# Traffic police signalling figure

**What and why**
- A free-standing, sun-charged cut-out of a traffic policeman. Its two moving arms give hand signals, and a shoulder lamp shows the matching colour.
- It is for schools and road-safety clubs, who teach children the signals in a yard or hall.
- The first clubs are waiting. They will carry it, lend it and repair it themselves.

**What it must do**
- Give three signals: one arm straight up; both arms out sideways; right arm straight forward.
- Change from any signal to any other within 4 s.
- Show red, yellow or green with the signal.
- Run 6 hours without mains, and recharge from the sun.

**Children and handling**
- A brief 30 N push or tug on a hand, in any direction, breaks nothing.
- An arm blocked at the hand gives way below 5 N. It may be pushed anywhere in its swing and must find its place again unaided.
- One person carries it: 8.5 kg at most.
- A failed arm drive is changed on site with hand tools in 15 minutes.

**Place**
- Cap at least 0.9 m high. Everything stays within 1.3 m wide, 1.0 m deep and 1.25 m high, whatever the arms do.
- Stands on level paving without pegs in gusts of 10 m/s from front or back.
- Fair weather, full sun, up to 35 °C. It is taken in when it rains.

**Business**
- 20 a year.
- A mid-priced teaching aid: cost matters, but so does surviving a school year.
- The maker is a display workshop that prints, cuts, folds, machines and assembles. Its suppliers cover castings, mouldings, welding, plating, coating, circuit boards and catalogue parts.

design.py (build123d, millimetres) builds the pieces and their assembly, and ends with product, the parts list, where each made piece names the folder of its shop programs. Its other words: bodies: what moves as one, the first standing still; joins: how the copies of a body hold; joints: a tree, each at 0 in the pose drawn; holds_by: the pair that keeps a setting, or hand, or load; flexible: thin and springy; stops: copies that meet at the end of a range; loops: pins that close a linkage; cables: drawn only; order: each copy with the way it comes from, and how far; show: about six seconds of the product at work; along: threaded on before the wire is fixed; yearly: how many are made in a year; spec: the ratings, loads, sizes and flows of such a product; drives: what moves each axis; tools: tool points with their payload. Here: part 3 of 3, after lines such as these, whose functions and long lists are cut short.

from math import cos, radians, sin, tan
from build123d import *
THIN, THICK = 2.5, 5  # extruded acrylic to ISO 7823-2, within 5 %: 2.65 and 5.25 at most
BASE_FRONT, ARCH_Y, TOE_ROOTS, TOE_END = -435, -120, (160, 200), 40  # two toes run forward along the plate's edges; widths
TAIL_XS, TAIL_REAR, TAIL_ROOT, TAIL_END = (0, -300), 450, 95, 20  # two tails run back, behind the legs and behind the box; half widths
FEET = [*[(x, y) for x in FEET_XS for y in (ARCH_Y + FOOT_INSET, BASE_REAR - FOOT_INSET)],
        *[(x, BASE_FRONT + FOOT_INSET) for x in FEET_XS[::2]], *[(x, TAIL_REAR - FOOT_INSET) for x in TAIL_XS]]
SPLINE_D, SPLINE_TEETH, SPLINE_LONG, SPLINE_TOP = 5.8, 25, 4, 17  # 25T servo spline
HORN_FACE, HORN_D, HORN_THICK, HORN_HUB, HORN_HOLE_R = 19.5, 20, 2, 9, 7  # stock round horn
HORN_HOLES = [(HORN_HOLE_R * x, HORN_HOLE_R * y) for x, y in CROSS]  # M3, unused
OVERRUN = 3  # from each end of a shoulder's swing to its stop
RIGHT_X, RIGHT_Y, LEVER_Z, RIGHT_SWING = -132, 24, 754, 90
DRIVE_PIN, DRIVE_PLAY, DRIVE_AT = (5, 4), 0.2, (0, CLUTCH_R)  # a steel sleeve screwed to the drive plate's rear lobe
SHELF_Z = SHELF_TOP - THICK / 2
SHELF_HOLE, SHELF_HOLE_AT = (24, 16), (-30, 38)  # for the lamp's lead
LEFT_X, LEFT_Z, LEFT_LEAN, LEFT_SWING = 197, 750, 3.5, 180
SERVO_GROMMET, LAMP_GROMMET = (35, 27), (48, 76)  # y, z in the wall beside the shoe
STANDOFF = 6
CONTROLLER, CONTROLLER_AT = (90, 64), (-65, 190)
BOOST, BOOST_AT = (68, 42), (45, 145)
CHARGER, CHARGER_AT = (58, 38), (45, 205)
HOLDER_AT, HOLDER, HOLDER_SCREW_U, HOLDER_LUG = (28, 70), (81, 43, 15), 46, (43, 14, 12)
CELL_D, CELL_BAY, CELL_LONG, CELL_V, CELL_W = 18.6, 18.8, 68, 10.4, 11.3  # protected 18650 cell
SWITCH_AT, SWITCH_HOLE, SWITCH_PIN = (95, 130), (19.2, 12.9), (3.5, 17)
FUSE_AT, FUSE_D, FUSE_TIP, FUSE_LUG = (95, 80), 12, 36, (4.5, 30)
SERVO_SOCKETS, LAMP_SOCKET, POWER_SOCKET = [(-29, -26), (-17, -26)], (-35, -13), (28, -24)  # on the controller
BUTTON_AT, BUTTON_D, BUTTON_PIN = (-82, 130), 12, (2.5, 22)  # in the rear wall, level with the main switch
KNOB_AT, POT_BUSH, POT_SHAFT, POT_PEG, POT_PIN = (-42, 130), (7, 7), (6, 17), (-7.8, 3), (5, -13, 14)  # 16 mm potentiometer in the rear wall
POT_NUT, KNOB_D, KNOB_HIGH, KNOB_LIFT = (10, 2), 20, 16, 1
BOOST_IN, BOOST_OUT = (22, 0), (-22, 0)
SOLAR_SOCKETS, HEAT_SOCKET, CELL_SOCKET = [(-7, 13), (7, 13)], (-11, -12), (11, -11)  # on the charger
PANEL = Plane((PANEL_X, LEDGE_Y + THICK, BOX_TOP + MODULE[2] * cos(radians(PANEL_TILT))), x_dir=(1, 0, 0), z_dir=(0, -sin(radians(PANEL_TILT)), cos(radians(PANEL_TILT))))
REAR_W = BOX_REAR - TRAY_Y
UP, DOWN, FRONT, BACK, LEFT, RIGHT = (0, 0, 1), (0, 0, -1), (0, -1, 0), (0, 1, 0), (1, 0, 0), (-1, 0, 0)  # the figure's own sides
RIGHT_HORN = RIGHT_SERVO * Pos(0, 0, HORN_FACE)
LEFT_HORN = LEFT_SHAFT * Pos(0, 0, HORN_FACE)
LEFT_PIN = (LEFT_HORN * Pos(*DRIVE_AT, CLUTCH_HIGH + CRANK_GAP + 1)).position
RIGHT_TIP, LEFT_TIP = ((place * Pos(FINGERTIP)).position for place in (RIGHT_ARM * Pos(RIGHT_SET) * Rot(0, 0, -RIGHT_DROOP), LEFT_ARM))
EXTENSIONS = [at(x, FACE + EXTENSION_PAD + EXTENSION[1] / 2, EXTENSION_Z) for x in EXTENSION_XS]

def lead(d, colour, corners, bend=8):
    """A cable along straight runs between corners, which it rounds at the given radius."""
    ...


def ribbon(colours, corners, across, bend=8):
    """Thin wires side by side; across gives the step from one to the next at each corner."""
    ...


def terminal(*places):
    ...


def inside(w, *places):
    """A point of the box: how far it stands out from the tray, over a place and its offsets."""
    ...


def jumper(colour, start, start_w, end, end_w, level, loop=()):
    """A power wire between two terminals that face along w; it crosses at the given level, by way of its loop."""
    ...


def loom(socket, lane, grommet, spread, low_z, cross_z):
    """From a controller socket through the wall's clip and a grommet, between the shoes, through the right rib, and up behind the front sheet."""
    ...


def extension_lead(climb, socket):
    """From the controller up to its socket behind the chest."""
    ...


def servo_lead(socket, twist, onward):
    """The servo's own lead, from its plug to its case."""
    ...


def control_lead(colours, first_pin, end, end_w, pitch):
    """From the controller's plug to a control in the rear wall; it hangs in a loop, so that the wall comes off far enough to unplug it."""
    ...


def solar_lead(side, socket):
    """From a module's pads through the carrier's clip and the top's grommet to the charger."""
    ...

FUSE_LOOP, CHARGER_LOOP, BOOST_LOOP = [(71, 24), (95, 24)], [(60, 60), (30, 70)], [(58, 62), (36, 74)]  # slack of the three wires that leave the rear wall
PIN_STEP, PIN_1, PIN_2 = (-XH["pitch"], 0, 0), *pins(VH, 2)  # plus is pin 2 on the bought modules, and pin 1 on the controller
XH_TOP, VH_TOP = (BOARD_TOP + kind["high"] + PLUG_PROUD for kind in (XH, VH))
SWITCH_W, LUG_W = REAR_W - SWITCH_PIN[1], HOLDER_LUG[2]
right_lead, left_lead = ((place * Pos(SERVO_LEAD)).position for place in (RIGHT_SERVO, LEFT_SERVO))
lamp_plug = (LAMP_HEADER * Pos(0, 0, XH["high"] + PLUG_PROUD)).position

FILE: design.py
bead = terminal(HOLDER_AT, (0, HOLDER[1] / 2 + 3))


# Parts list

def each(name, first, last=None):
    """Copies 1 to first, or first to last."""
    return [f"{name}-{k}" for k in (range(first, last + 1) if last else range(1, first + 1))]


def made(name, material, finish):
    return {name: {"folder": name.lower().replace(" ", "_"), "material": material, "finish": finish}}


def bought(name, what, finish=None, material=None, grams=None, threads=None):
    facts = {"bought": what, "finish": finish, "material": material, "grams": grams, "threads": threads}
    return {name: {key: value for key, value in facts.items() if value}}


def thread(male, d, pitch, start, end, x=0, y=0):
    return {"male": male, "d": d, "pitch": pitch, "from": [x, y, start], "to": [x, y, end]}


def put(copies, way=None, travel=30):
    return {"put": [copies] if isinstance(copies, str) else copies, **({"from": list(way), "travel": travel} if way else {})}


def joined(kind, host, *copies):
    return [[copy, host, kind] for copy in copies]

def share(name, count, k):
    """The copies that belong to shoulder k, where each has so many."""
    return each(name, count * (k - 1) + 1, count * k)


def clutch_copies(k):
    """What stays with the arm when a clutch slips."""
    single = ("Drive plate", "Pressure plate", "Clutch shim", "Disc spring", "Back plate", "Drive pin", "Drive screw")
    return [*[f"{name}-{k}" for name in single], *share("Clutch spacer", 3, k), *share("Clutch screw", 3, k)]


def clutch_steps(k, arm_side, servo_side):
    """A clutch is stacked on its drive plate and set on the bench."""
    outer, inner = share("Friction washer", 2, k)
    return [
        {"group": f"lined horn {k}", "steps": [put(f"Horn-{k}"), put(outer, arm_side), put(inner, servo_side)]},
        {"group": f"clutch {k}", "steps": [
            put(f"Drive plate-{k}"), put(f"@lined horn {k}", servo_side), put(f"Pressure plate-{k}", servo_side), put(share("Clutch spacer", 3, k), servo_side),
            put(f"Clutch shim-{k}", servo_side), put(f"Disc spring-{k}", servo_side), put(f"Back plate-{k}", servo_side), put(share("Clutch screw", 3, k), servo_side),
            put(f"Drive pin-{k}", arm_side), put(f"Drive screw-{k}", arm_side)]}]


SERVO = "standard digital servo, metal gears 310:1, ball bearing, 270 deg, 6 V 1.8 A, 1.32 N m"
pieces = {}
for name, material in (("Front sheet", "acrylic"), ("Right arm", "PC"), ("Left arm", "PC")):  # UV-stabilised PC, as a broken acrylic arm would leave sharp edges
    pieces |= made(name, material, "#c9b686 paint")
for name in ("Rear sheet", "Sole", "Rib", "Deck", "Shoulder shelf", "Neck rib", "Corner pad", "Front pad", "Rear pad", "Box floor", "Box side",
             "Box cable side", "Box front", "Box rear", "Box top", "Tray", "Panel ledge", "Panel wedge", "Panel carrier"):
    pieces |= made(name, "acrylic", "#f2f3fa plastic")
for name in ("Bearing bridge", "Left bridge", "Right cradle", "Left cradle", "Lamp block", "Corner block"):
    pieces |= made(name, "ASA", "white plastic")
for name in ("Right bond", "Left bond"):  # it cures to a rubber of 2.5 MPa strength; whether it crazes polycarbonate is to be tested
    pieces |= bought(name, "MS polymer adhesive, solvent-free, Shore A 45, from the cartridge", "white rubber", "rubber")
for name in ("Lever", "Arm bracket", "Arm plate"):
    pieces |= made(name, "aluminium 5052-H32", "white paint")
for what, names in {
        "ISO7045 M4x14": ("Angle screw", "Foot screw", "Front screw", "Rear screw"), "ISO7045 M4x12": ("Box screw",), "ISO7045 M3x16": ("Bridge screw",),
        "ISO7045 M4x30": ("Beam screw",), "ISO7045 M3x35": ("Left bridge screw",), "ISO7045 M2.5x20": ("Hub screw",), "ISO7045 M2.5x12": ("Arm screw",),
        "ISO7089 M4": ("Angle washer", "Rear washer", "Box washer", "Beam washer"), "ISO7089 M3": ("Bridge washer",), "ISO7089 M2.5": ("Hub washer", "Arm washer"),
        "ISO4032 M4": ("Angle nut", "Slot nut"), "ISO4032 M3": ("Tray nut",), "DIN6799 9": ("Pivot clip",),
        # No liquid thread locker is used, as it crazes acrylic. The beam nuts are drawn to 0.4 N m, which is 10 MPa under their washers.
        "ISO10511 M4": ("Beam nut",), "ISO10511 M2.5": ("Hub nut", "Arm nut"),
        # Pivot, drive, clutch, draw, centre and bracket screws are bought with a dry nylon patch, DIN 267-28.
        "ISO7045 M3x10": ("Pivot screw",), "ISO7045 M2x8": ("Drive screw",), "ISO7045 M2x10": ("Clutch screw",),
        "ISO7045 M3x8": ("Centre screw", "Bracket screw", "Door screw", "Holder screw"), "ISO7045 M3x6": ("Lamp screw",), "ISO7045 M3x5": ("Board screw",), "TAPPING 2.9x9.5": ("Cradle screw",),
        "INSERT M3x5": ("Insert", "Bridge insert"), "CLINCH M4": ("Clinch nut",), "FOOT 20x6": ("Rubber foot",)}.items():
    for name in names:
        pieces |= bought(name, what)

product = {
    "name": "Traffic police signalling robot",
    "yearly": 20,
    "pieces": {
        **pieces,
        **made("Base", "aluminium 5052-H32", "#9a9ca3 paint"),
        **made("Foot angle", "aluminium 6063-T6", "aluminium"),
        **made("Pivot", "aluminium 6061-T6", "aluminium"),
        **made("Left pivot", "aluminium 6061-T6", "aluminium"),
        **made("Crank", "aluminium 5052-H32", "aluminium"),
        **made("Drive plate", "aluminium 5052-H32", "black anodised aluminium"),
        **made("Pressure plate", "stainless spring steel 301", "stainless steel"),
        **made("Back plate", "stainless spring steel 301", "stainless steel"),
        **made("Lamp board", "FR4", "black plastic"),
        **made("Controller board", "FR4", "green plastic"),
        **bought("Draw screw", "ISO4762 M3x50", "zinc steel"),
        **bought("Servo case", SERVO, "black plastic", "PA6-GF30", 58),
        **bought("Servo output", SERVO, "brass", "brass C360", 2.4, [thread(False, 3, 0.5, SPLINE_TOP, SPLINE_TOP - 8)]),
        **bought("Horn", "round servo horn 20 mm, 25T spline, M3 holes", "black paint", "aluminium 6061-T6", 1.9, [thread(False, 3, 0.5, 0, -HORN_THICK, x, y) for x, y in HORN_HOLES]),
        **bought("Friction washer", "friction washer 10 x 18 x 1, cotton phenolic, dry", "#4a2a18 plastic", "phenolic laminate", 0.25),
        "Disc spring": {"bought": "disc spring DIN 2093 C 18 x 9.2 x 0.45, free height 1.05, zinc flake", "finish": "zinc steel", "material": "spring steel", "grams": 0.7, "flexible": True},
        **bought("Clutch shim", "shim washer 9 x 15 x 0.3, DIN 988", "stainless steel", "stainless steel 304", 0.3),
        **bought("Clutch spacer", "round spacer 4 x 6 for M2", "stainless steel", "stainless steel 303", 0.4),
        **bought("Pivot bush", "flanged steel-backed PTFE bush 12 x 14 x 9, ISO 3547", "zinc steel", "steel DC01", 3.9),
        **bought("Thrust washer", "shim washer 12 x 18 x 1, DIN 988", "stainless steel", "stainless steel 304", 1.1),
        **bought("Drive pin", "round spacer 5 x 4 for M2", "stainless steel", "stainless steel 303", 0.5),
        **bought("Hub sleeve", "round spacer 4 x 5 for M2.5", "stainless steel", "stainless steel 303", 0.3),
        **bought("Arm sleeve", "round spacer 4 x 5 for M2.5", "stainless steel", "stainless steel 303", 0.3),
        **bought("Board pillar", "hexagon spacer M3 x 6, male-female", "brass", "brass C360", 1.4, [thread(True, 3, 0.5, 0, -6), thread(False, 3, 0.5, STANDOFF, STANDOFF - 4.5)]),
        **bought("Red LED", "LED 10 mm red 20 mA", "#d0202c plastic", "PC", 1),
        **bought("Yellow LED", "LED 10 mm yellow 20 mA", "#d8d850 plastic", "PC", 1),
        **bought("Green LED", "LED 10 mm green 20 mA", "#22b060 plastic", "PC", 1),
        **bought("Solar module", "solar module 5 V 2 W, 145 x 93", "#3c4f80 plastic", "FR4", 58),
        **bought("Solar charger", "solar charger module for one lithium cell, 4.4 to 8 V in, 4.2 V 1 A, with thermistor input and reverse blocking", "blue plastic", "FR4", 12),
        **bought("Boost converter", "boost converter module, 3 to 4.2 V in, 6 V 4 A out", "blue plastic", "FR4", 32),
        **bought("Cell", "18650 lithium-ion cell 3.7 V 2200 mAh with protection circuit", "#2a62b8 plastic", "steel DC01", 45),
        **bought("Cell holder", "cell holder for two 18650 in parallel, spring contacts, 10 A", "black plastic", "ABS", 20),
        **bought("Thermistor", "NTC thermistor 10 k", "black plastic", "PBT-GF30", 0.5),
        **bought("Main switch", "snap-in rocker switch, one pole, 10 A", "black plastic", "PA6", 4),
        **bought("Fuse holder", "panel fuse holder 5 x 20 with 6.3 A slow fuse", "black plastic", "bakelite", 7, [thread(True, FUSE_D, 1, 0, -12)]),
        **bought("Fuse nut", "fuse holder nut M12 x 1", "black plastic", "PA6", 0.4, [thread(False, FUSE_D, 1, 0, 3)]),
        **bought("Step button", "panel push button 12 mm, momentary, normally open, 1 A", "black plastic", "PA6", 4, [thread(True, BUTTON_D, 1, 0, -10)]),
        **bought("Button nut", "push button nut M12 x 1", "black plastic", "PA6", 0.4, [thread(False, BUTTON_D, 1, 0, 3)]),
        **bought("Timing potentiometer", "panel potentiometer 16 mm, 10 k linear, knurled 6 mm shaft", "zinc steel", "zinc", 7, [thread(True, POT_BUSH[0], 0.75, 0, POT_BUSH[1])]),
        **bought("Potentiometer nut", "potentiometer nut M7 x 0.75", "zinc steel", "steel DC01", 0.7, [thread(False, POT_BUSH[0], 0.75, 0, POT_NUT[1])]),
        **bought("Timing knob", "push-on pointer knob 20 mm for a knurled 6 mm shaft", "black plastic", "ABS", 3),
        **bought("Extension socket", "servo extension socket, 3 pins at 2.54, 3 A, on an adhesive pad", "black plastic", "PA6", 1),
        **bought("Lead plug", "servo plug, 3 pins at 2.54, 3 A", "black plastic", "PA6", 0.4),
        **bought("Control socket", "JST XH header, 5 pins, 3 A", "white plastic", "PA6", 0.6),
        **bought("Control plug", "JST XH plug, 5 pins, 3 A", "white plastic", "PA6", 0.6),
        **bought("Servo socket", "JST XH header, 3 pins, 3 A", "white plastic", "PA6", 0.4),
        **bought("Lamp socket", "JST XH header, 4 pins, 3 A", "white plastic", "PA6", 0.5),
        **bought("Power socket", "JST VH header, 2 pins, 10 A", "white plastic", "PA6", 0.9),
        **bought("Servo plug", "JST XH plug, 3 pins, 3 A", "white plastic", "PA6", 0.4),
        **bought("Lamp plug", "JST XH plug, 4 pins, 3 A", "white plastic", "PA6", 0.5),
        **bought("Charger plug", "JST XH plug, 2 pins, 3 A", "white plastic", "PA6", 0.3),
        **bought("Power plug", "JST VH plug, 2 pins, 10 A", "white plastic", "PA6", 1),
        **bought("Grommet", "rubber grommet for a 16 hole in 2.5 sheet", "black rubber", "rubber EPDM", 1),
        **bought("Cable clip", "self-adhesive cable clip", "white plastic", "PA6", 1.3),
    },
    "bodies": {
        "frame": [],
        "right arm": ["Right arm-1", "Right bond-1", "Lever-1", "Arm bracket-1", *each("Bracket screw", 3), "Pivot-1", *each("Pivot screw", 4), "Thrust washer-1", "Pivot clip-1",
                      *each("Arm sleeve", 4), *each("Arm washer", 4), *each("Arm screw", 4), *each("Arm nut", 4)],
        "right horn": ["Servo output-1", "Horn-1", "Centre screw-1", *share("Friction washer", 2, 1)],
        "right clutch": clutch_copies(1),
        "left arm": ["Left arm-1", "Left bond-1", "Arm plate-1", "Left pivot-1", *each("Hub sleeve", 4), *each("Hub washer", 4), *each("Hub screw", 4), *each("Hub nut", 4),
                     "Thrust washer-2", "Crank-1", "Draw screw-1"],
        "left horn": ["Servo output-2", "Horn-2", "Centre screw-2", *share("Friction washer", 2, 2)],
        "left clutch": clutch_copies(2),
    },
    "joins": [
        *joined("glue", "Base-1", *each("Rubber foot", len(FEET))), *joined("press", "Base-1", *each("Clinch nut", 8)),
        *[join for rib in each("Rib", 2) for join in joined("glue", rib, "Sole-1", *each("Deck", 2), "Shoulder shelf-1")],
        *joined("glue", "Front sheet-1", "Sole-1", *each("Rib", 2), *each("Deck", 2), "Shoulder shelf-1", "Neck rib-1", "Bearing bridge-1", "Left bridge-1", "Lamp block-1",
                *each("Cable clip", 3), *each("Extension socket", 2)),
        *joined("glue", "Shoulder shelf-1", "Neck rib-1", "Bearing bridge-1", "Left bridge-1"),
        # Each arm is lapped on its plate over some 70 cm2; the lever's dry edge and the hub sleeves set the bond line.
        *joined("glue", "Right bond-1", "Arm bracket-1", "Right arm-1"), *joined("glue", "Left bond-1", "Arm plate-1", "Left arm-1"),
        *joined("press", "Bearing bridge-1", *each("Pivot bush", 2)), *joined("press", "Left bridge-1", *each("Pivot bush", 3, 4)),
        # The friction washers are bonded to the horn with epoxy, centred on a mandrel, so that they slip on the smooth plates only.
        *[join for k in (1, 2) for join in joined("glue", f"Horn-{k}", *share("Friction washer", 2, k))],
        ["Pivot clip-1", "Pivot-1", "snap"], ["Timing knob-1", "Timing potentiometer-1", "press"],
        # A bead of epoxy keeps each hidden nut in place while its screw is out.
        *joined("glue", "Deck-1", *each("Slot nut", 2)), *joined("glue", "Deck-2", *each("Slot nut", 3, 4)), *joined("glue", "Shoulder shelf-1", *each("Slot nut", 5, 7)),
        *joined("glue", "Tray-1", *each("Tray nut", 14)),
        *joined("press", "Bearing bridge-1", *each("Bridge insert", 2)), *joined("press", "Left bridge-1", *each("Bridge insert", 3, 4)),
        *joined("press", "Lamp block-1", *each("Insert", 2)), *[[f"Insert-{k + 2}", f"Corner block-{k}", "press"] for k in (1, 2, 3, 4)],
        *joined("solder", "Lamp board-1", "Red LED-1", "Yellow LED-1", "Green LED-1", "Lamp socket-1"),
        *joined("solder", "Controller board-1", "Lamp socket-2", *each("Servo socket", 2), "Power socket-1", "Control socket-1"),
        *[[f"{kind} plug-{k}", f"{kind} socket-{k}", "press"] for kind in ("Lamp", "Servo") for k in (1, 2)], ["Power plug-1", "Power socket-1", "press"],
        *[[f"Lead plug-{k}", f"Extension socket-{k}", "press"] for k in (1, 2)], ["Control plug-1", "Control socket-1", "press"],
        *joined("press", "Boost converter-1", *each("Power plug", 2, 3)), *joined("press", "Solar charger-1", "Power plug-4", *each("Charger plug", 3)),
        *joined("glue", "Box side-1", "Box floor-1", "Tray-1", "Box front-1", "Box top-1", *each("Corner block", 2)),
        *joined("glue", "Box cable side-1", "Box floor-1", "Tray-1", "Box front-1", "Box top-1", *each("Corner block", 3, 4), "Cable clip-4"),
        *joined("glue", "Box front-1", "Box floor-1", "Box top-1"), *joined("glue", "Box top-1", "Panel ledge-1", *each("Panel wedge", 2)),
        *joined("glue", "Panel carrier-1", *each("Panel wedge", 2), *each("Solar module", 2), *each("Cable clip", 5, 6)),
        *joined("snap", "Box cable side-1", *each("Grommet", 2)), ["Grommet-3", "Box top-1", "snap"], ["Main switch-1", "Box rear-1", "snap"],
        *joined("snap", "Cell holder-1", *each("Cell", 2)), ["Thermistor-1", "Cell holder-1", "glue"],
    ],
    "joints": [
        {"name": "right shoulder", "type": "hinge", "on": "frame", "moves": "right arm", "at": [RIGHT_X, RIGHT_Y, LEVER_Z], "axis": UP, "range": [-OVERRUN, RIGHT_SWING + OVERRUN]},
        {"name": "left shoulder", "type": "hinge", "on": "frame", "moves": "left arm", "at": [LEFT_X, 0, LEFT_Z], "axis": BACK, "range": [-OVERRUN, LEFT_SWING + OVERRUN]},
        {"name": "right servo", "type": "hinge", "on": "frame", "moves": "right horn", "at": list(RIGHT_HORN.position), "axis": UP},
        {"name": "left servo", "type": "hinge", "on": "frame", "moves": "left horn", "at": list(LEFT_HORN.position), "axis": BACK},
        # A shove slips the clutch, by any angle. Once a cycle the controller runs each servo to the angles of both stops, where its clutch slips back into step.
        {"name": "right slip", "type": "hinge", "on": "right horn", "moves": "right clutch", "at": list(RIGHT_HORN.position), "axis": UP, "holds_by": ["Friction washer-2", "Pressure plate-1"]},
        {"name": "left slip", "type": "hinge", "on": "left horn", "moves": "left clutch", "at": list(LEFT_HORN.position), "axis": BACK, "holds_by": ["Friction washer-4", "Pressure plate-2"]},
    ],
    "stops": [{"joint": joint, "at": end, "between": pair}
              for joint, swing, pair in (("right shoulder", RIGHT_SWING, ["Lever-1", "Bearing bridge-1"]), ("left shoulder", LEFT_SWING, ["Arm plate-1", "Left bridge-1"]))
              for end in (-OVERRUN, swing + OVERRUN)],
    "loops": [  # the drive pins in the lever and the crank
        {"between": ["right arm", "right clutch"], "type": "slot", "at": [RIGHT_X + DRIVE_AT[0], RIGHT_Y + DRIVE_AT[1], LEVER_Z + 1], "axis": UP, "along": BACK},
        {"between": ["left arm", "left clutch"], "type": "slot", "at": list(LEFT_PIN), "axis": BACK, "along": list(LEFT_HORN.y_axis.direction)},
    ],
    "drives": [{"joint": joint, "by": [f"Servo case-{k}", f"Servo output-{k}"], "rated": 0.44, "peak": 1.32, "speed": 330, "brake": False}  # rated at a third of stall; the clutch slips before the peak
               for k, joint in ((1, "right shoulder"), (2, "left shoulder"))],
    "tools": [{"on": arm, "at": list(tip), "payload_kg": 0} for arm, tip in (("Right arm-1", RIGHT_TIP), ("Left arm-1", LEFT_TIP))],  # the hands only point
    # Sun, 5 V 0.8 A: two modules in parallel, each by a pair of wires to the charger; the thermistor on the cell holder stops the charge when hot.
    # Cells, 3.7 V 4.4 Ah, 7.5 A at most, in 1 mm2 wire: holder, 6.3 A slow fuse, then the charger and the main switch; the switch feeds the boost converter and so cuts both drives.
    # Servo rail, 6 V 4 A: boost converter, two 1 mm2 wires, J1 of the controller, 1000 uF, then J2 and J3, each through its own resettable fuse.
    # That fuse holds the 0.6 A of a moving arm, passes a start and the 1.2 A of a slipping clutch, and opens within seconds if the servo jams.
    # Right and left servo, 1.8 A each at stall, with driver and potentiometer inside: a three-wire 0.34 mm2 extension each from J2 and J3, then the servo's own lead; pulses from D9 and D10. No brakes.
    # Logic rail, 5 V 0.12 A: diode and regulator on the controller, for the processor and the whistle buzzer; five wires from J5 reach the step button (D12) and the timing potentiometer (A0).
    # Lamp, 3 x 12 to 14 mA: 5 V and three transistors on D2, D3 and D4, by a four-core lead from J4. Both servo cases stand still, so no cable crosses a joint.
    "cables": [
        *extension_lead(loom(SERVO_SOCKETS[0], -1, SERVO_GROMMET, -2.2, 22, 84), EXTENSIONS[0]),
        *extension_lead(loom(SERVO_SOCKETS[1], 0, SERVO_GROMMET, 2.2, 22, 90), EXTENSIONS[1]),
        *servo_lead(EXTENSIONS[0], 1, [right_lead + (92, 6, -17), right_lead + (-11, 0, -17), right_lead + (-11, 0, 0), right_lead]),
        *servo_lead(EXTENSIONS[1], -1, [left_lead + (-190, -54, -42), left_lead + (-43, -54, -42), left_lead + (0, 0, -24), left_lead]),
        *control_lead(("red", "white"), 1, BUTTON_AT, REAR_W - BUTTON_PIN[1], 2 * BUTTON_PIN[0]),
        *control_lead(("black", "yellow", "red"), 3, terminal(KNOB_AT, (0, POT_PIN[1])), REAR_W - THIN - POT_PIN[2], POT_PIN[0]),
        lead(3, "black", [*loom(LAMP_SOCKET, 1, LAMP_GROMMET, 0, 62, 96), (*SHELF_HOLE_AT, SHELF_Z - 30), (*SHELF_HOLE_AT, lamp_plug.Z), (lamp_plug.X, SHELF_HOLE_AT[1], lamp_plug.Z), lamp_plug], 12),
        *solar_lead(1, SOLAR_SOCKETS[0]), *solar_lead(-1, SOLAR_SOCKETS[1]),
        *ribbon(("black", "black"), [inside(CELL_W, bead), inside(CELL_W, bead, (0, 14)), inside(34, bead, (0, 14)), inside(34, CHARGER_AT, HEAT_SOCKET), inside(XH_TOP, CHARGER_AT, HEAT_SOCKET)], [PIN_STEP] * 5),
        jumper("red", terminal(HOLDER_AT, HOLDER_LUG), LUG_W, FUSE_AT, REAR_W - FUSE_TIP, 42, FUSE_LOOP),
        jumper("red", terminal(FUSE_AT, (0, FUSE_LUG[0])), REAR_W - FUSE_LUG[1], terminal(SWITCH_AT, (1.2, -SWITCH_PIN[0])), SWITCH_W, 55),
        jumper("red", terminal(SWITCH_AT, (-1.2, -SWITCH_PIN[0])), SWITCH_W, terminal(CHARGER_AT, CELL_SOCKET, PIN_2), VH_TOP, 70, CHARGER_LOOP),
        jumper("red", terminal(SWITCH_AT, (0, SWITCH_PIN[0])), SWITCH_W, terminal(BOOST_AT, BOOST_IN, PIN_2), VH_TOP, 48, BOOST_LOOP),
        jumper("black", terminal(HOLDER_AT, (-HOLDER_LUG[0], HOLDER_LUG[1])), LUG_W, terminal(CHARGER_AT, CELL_SOCKET, PIN_1), VH_TOP, 62),
        jumper("black", terminal(HOLDER_AT, (-HOLDER_LUG[0], -HOLDER_LUG[1])), LUG_W, terminal(BOOST_AT, BOOST_IN, PIN_1), VH_TOP, 42),
        jumper("red", terminal(BOOST_AT, BOOST_OUT, PIN_2), VH_TOP, terminal(CONTROLLER_AT, POWER_SOCKET, PIN_1), VH_TOP, 48),
        jumper("black", terminal(BOOST_AT, BOOST_OUT, PIN_1), VH_TOP, terminal(CONTROLLER_AT, POWER_SOCKET, PIN_2), VH_TOP, 42),
    ],
    "order": [
        {"group": "base", "steps": [put("Base-1"), put(each("Clinch nut", 8), DOWN), put(each("Rubber foot", len(FEET)), DOWN)]},
        put("@base"),
        put("Sole-1", UP),
        {"group": "ladder", "steps": [
            put("Rib-1"), put(each("Deck", 2), LEFT), put("Rib-2", LEFT), put("Foot angle-1", RIGHT), put("Foot angle-2", LEFT),
            put(each("Angle screw", 2), RIGHT), put(each("Angle screw", 3, 4), LEFT), put(each("Angle washer", 2), LEFT), put(each("Angle washer", 3, 4), RIGHT),
            put(each("Angle nut", 2), LEFT), put(each("Angle nut", 3, 4), RIGHT)]},
        put("@ladder", UP),
        put(each("Foot screw", 4), UP),
        put("Shoulder shelf-1", UP), put("Neck rib-1", UP),
        {"group": "bridge", "steps": [put("Bearing bridge-1"), put("Pivot bush-1", DOWN), put("Pivot bush-2", UP), put(each("Bridge insert", 2), BACK)]},
        {"group": "left bridge", "steps": [put("Left bridge-1"), put("Pivot bush-3", FRONT), put("Pivot bush-4", BACK), put(each("Bridge insert", 3, 4), BACK)]},
        put("@bridge", UP), put("@left bridge", UP),
        put(each("Beam washer", 2), UP), put(each("Beam screw", 2), UP, 40), put(each("Beam washer", 3, 4), DOWN), put(each("Beam nut", 2), DOWN),
        put(each("Slot nut", 7), UP),
        {"group": "lamp block", "steps": [put("Lamp block-1"), put(each("Insert", 2), BACK)]},
        {"group": "face", "steps": [put("Front sheet-1"), put("@lamp block", BACK), put([*each("Cable clip", 3), *each("Extension socket", 2)], BACK)]},
        put("@face", FRONT, 60), put("Front screw-1", FRONT),
        {"group": "right arm", "steps": [put("Lever-1"), put("Pivot-1", UP), put(each("Pivot screw", 4), UP),
                                         put("Arm bracket-1", DOWN), put(each("Bracket screw", 3), DOWN), put("Right bond-1", FRONT), put("Right arm-1", FRONT),
                                         put(each("Arm sleeve", 4), FRONT), put(each("Arm washer", 4), FRONT), put(each("Arm screw", 4), FRONT), put(each("Arm nut", 4), BACK)]},
        {"put": ["@right arm"], "path": [[0, 0, -45], [-90, 0, 0]]},
        put("Thrust washer-1", UP, 10), put("Pivot clip-1", BACK),
        *clutch_steps(1, UP, DOWN),
        {"group": "right drive", "steps": [
            put("Right cradle-1"), put(["Servo case-1", "Servo output-1"], DOWN, 40), put(each("Cradle screw", 4), DOWN, 40),
            put("@clutch 1", UP), put("Centre screw-1", UP)]},
        put("@right drive", BACK, 90), put(each("Bridge washer", 2), BACK), put(each("Bridge screw", 2), BACK),
        {"group": "left hand", "steps": [put("Left arm-1"), put(each("Hub sleeve", 4), BACK), put("Left bond-1", BACK), put("Arm plate-1", BACK)]},
        {"group": "left arm", "steps": [put("@left hand"), put("Left pivot-1", BACK), put(each("Hub washer", 4), FRONT), put(each("Hub screw", 4), FRONT), put(each("Hub nut", 4), BACK)]},
        put("@left arm", FRONT, 60), put("Thrust washer-2", BACK), put("Crank-1", BACK), put("Draw screw-1", FRONT, 60),
        *clutch_steps(2, FRONT, BACK),
        {"group": "left drive", "steps": [
            put("Left cradle-1"), put(["Servo case-2", "Servo output-2"], BACK, 40), put(each("Cradle screw", 5, 8), BACK, 40),
            put("@clutch 2", FRONT), put("Centre screw-2", FRONT)]},
        put("@left drive", BACK, 60), put(each("Bridge washer", 3, 4), BACK), put(each("Left bridge screw", 2), BACK, 40),
        put(each("Lead plug", 2), UP, 15),
        {"group": "lamp", "steps": [put("Lamp board-1"), put(["Red LED-1", "Yellow LED-1", "Green LED-1"], FRONT), put("Lamp socket-1", BACK)]},
        put("@lamp", BACK, 70), put(each("Lamp screw", 2), BACK), put("Lamp plug-1", BACK),
        {"group": "controller", "steps": [put("Controller board-1"), put(["Lamp socket-2", *each("Servo socket", 2), "Power socket-1", "Control socket-1"], BACK)]},
        {"group": "tray", "steps": [
            put("Tray-1"), put(each("Board pillar", 12), BACK), put("Cell holder-1", BACK), put(each("Holder screw", 2), BACK), put(each("Tray nut", 14), FRONT),
            put("Thermistor-1", UP, 10), put("@controller", BACK), put(["Boost converter-1", "Solar charger-1"], BACK), put(each("Board screw", 12), BACK)]},
        *[{"group": f"block {k}", "steps": [put(f"Corner block-{k}"), put(f"Insert-{k + 2}", BACK)]} for k in (1, 2, 3, 4)],
        {"group": "cable side", "steps": [put("Box cable side-1"), put(each("Grommet", 2), LEFT), put("Cable clip-4", RIGHT), put("@block 3", RIGHT), put("@block 4", RIGHT)]},
        {"group": "box", "steps": [put("Box side-1"), put("@block 1", LEFT), put("@block 2", LEFT), put("Box floor-1", LEFT), put("@tray", LEFT), put("@cable side", LEFT), put("Box front-1", FRONT)]},
        put(["Corner pad-1", "Front pad-1", *each("Rear pad", 2)], UP),
        {"put": ["@box"], "path": [[0, 0, 1], [-60, 0, 0], [0, 0, 60]]},
        put(each("Box washer", 4), UP), put(each("Box screw", 4), UP),
        {"group": "panel", "steps": [put("Panel carrier-1"), put(each("Cable clip", 5, 6), -PANEL.z_dir), put(each("Solar module", 2), PANEL.z_dir)]},
        {"group": "lid", "steps": [put("Box top-1"), put("Grommet-3", UP), put(each("Panel wedge", 2), UP), put("@panel", PANEL.z_dir), put("Panel ledge-1", UP)]},
        put("@lid", UP),
        put([*each("Servo plug", 2), "Lamp plug-2", "Control plug-1", *each("Power plug", 4), *each("Charger plug", 3)], BACK, 100), put(each("Cell", 2), BACK, 120),
        {"group": "door", "steps": [
            put("Box rear-1"), put(["Main switch-1", "Fuse holder-1", "Step button-1"], BACK, 50), put(["Fuse nut-1", "Button nut-1"], FRONT, 40),
            put("Timing potentiometer-1", FRONT), put("Potentiometer nut-1", BACK), put("Timing knob-1", BACK)]},
        put("@door", BACK, 60), put(each("Door screw", 4), BACK),
        put("Rear sheet-1", BACK), put(each("Rear washer", 6), BACK), put(each("Rear screw", 6), BACK),
    ],
    "show": [
        {"light": True, "seconds": 0.5},
        {"move": {"left shoulder": 95, "left slip": 0}, "seconds": 1},
        {"move": {"left shoulder": LEFT_SWING, "left slip": 0}, "seconds": 1},
        {"move": {"right shoulder": RIGHT_SWING, "right slip": 0}, "seconds": 1},
        {"move": {"right shoulder": 0, "right slip": 0}, "seconds": 1},
        {"move": {"left shoulder": 0, "left slip": 0}, "seconds": 2},
    ],
    "spec": {
        "size": [850, TAIL_REAR - BASE_FRONT, 1120],
        "grams": 6400,
        "volts": 6, "watts": 2, "run_hours": 6,  # the servo rail and its mean draw; an exhibit for fair weather, it is not sealed against rain
        # A visitor presses the right hand down or back against its stop, and pushes or tugs the left one.
        "loads": [{"on": arm, "newtons": 30, "way": way, "at": list(tip)}
                  for arm, tip, ways in (("Right arm-1", RIGHT_TIP, (DOWN, BACK)), ("Left arm-1", LEFT_TIP, (BACK, FRONT))) for way in ways],
    },
}
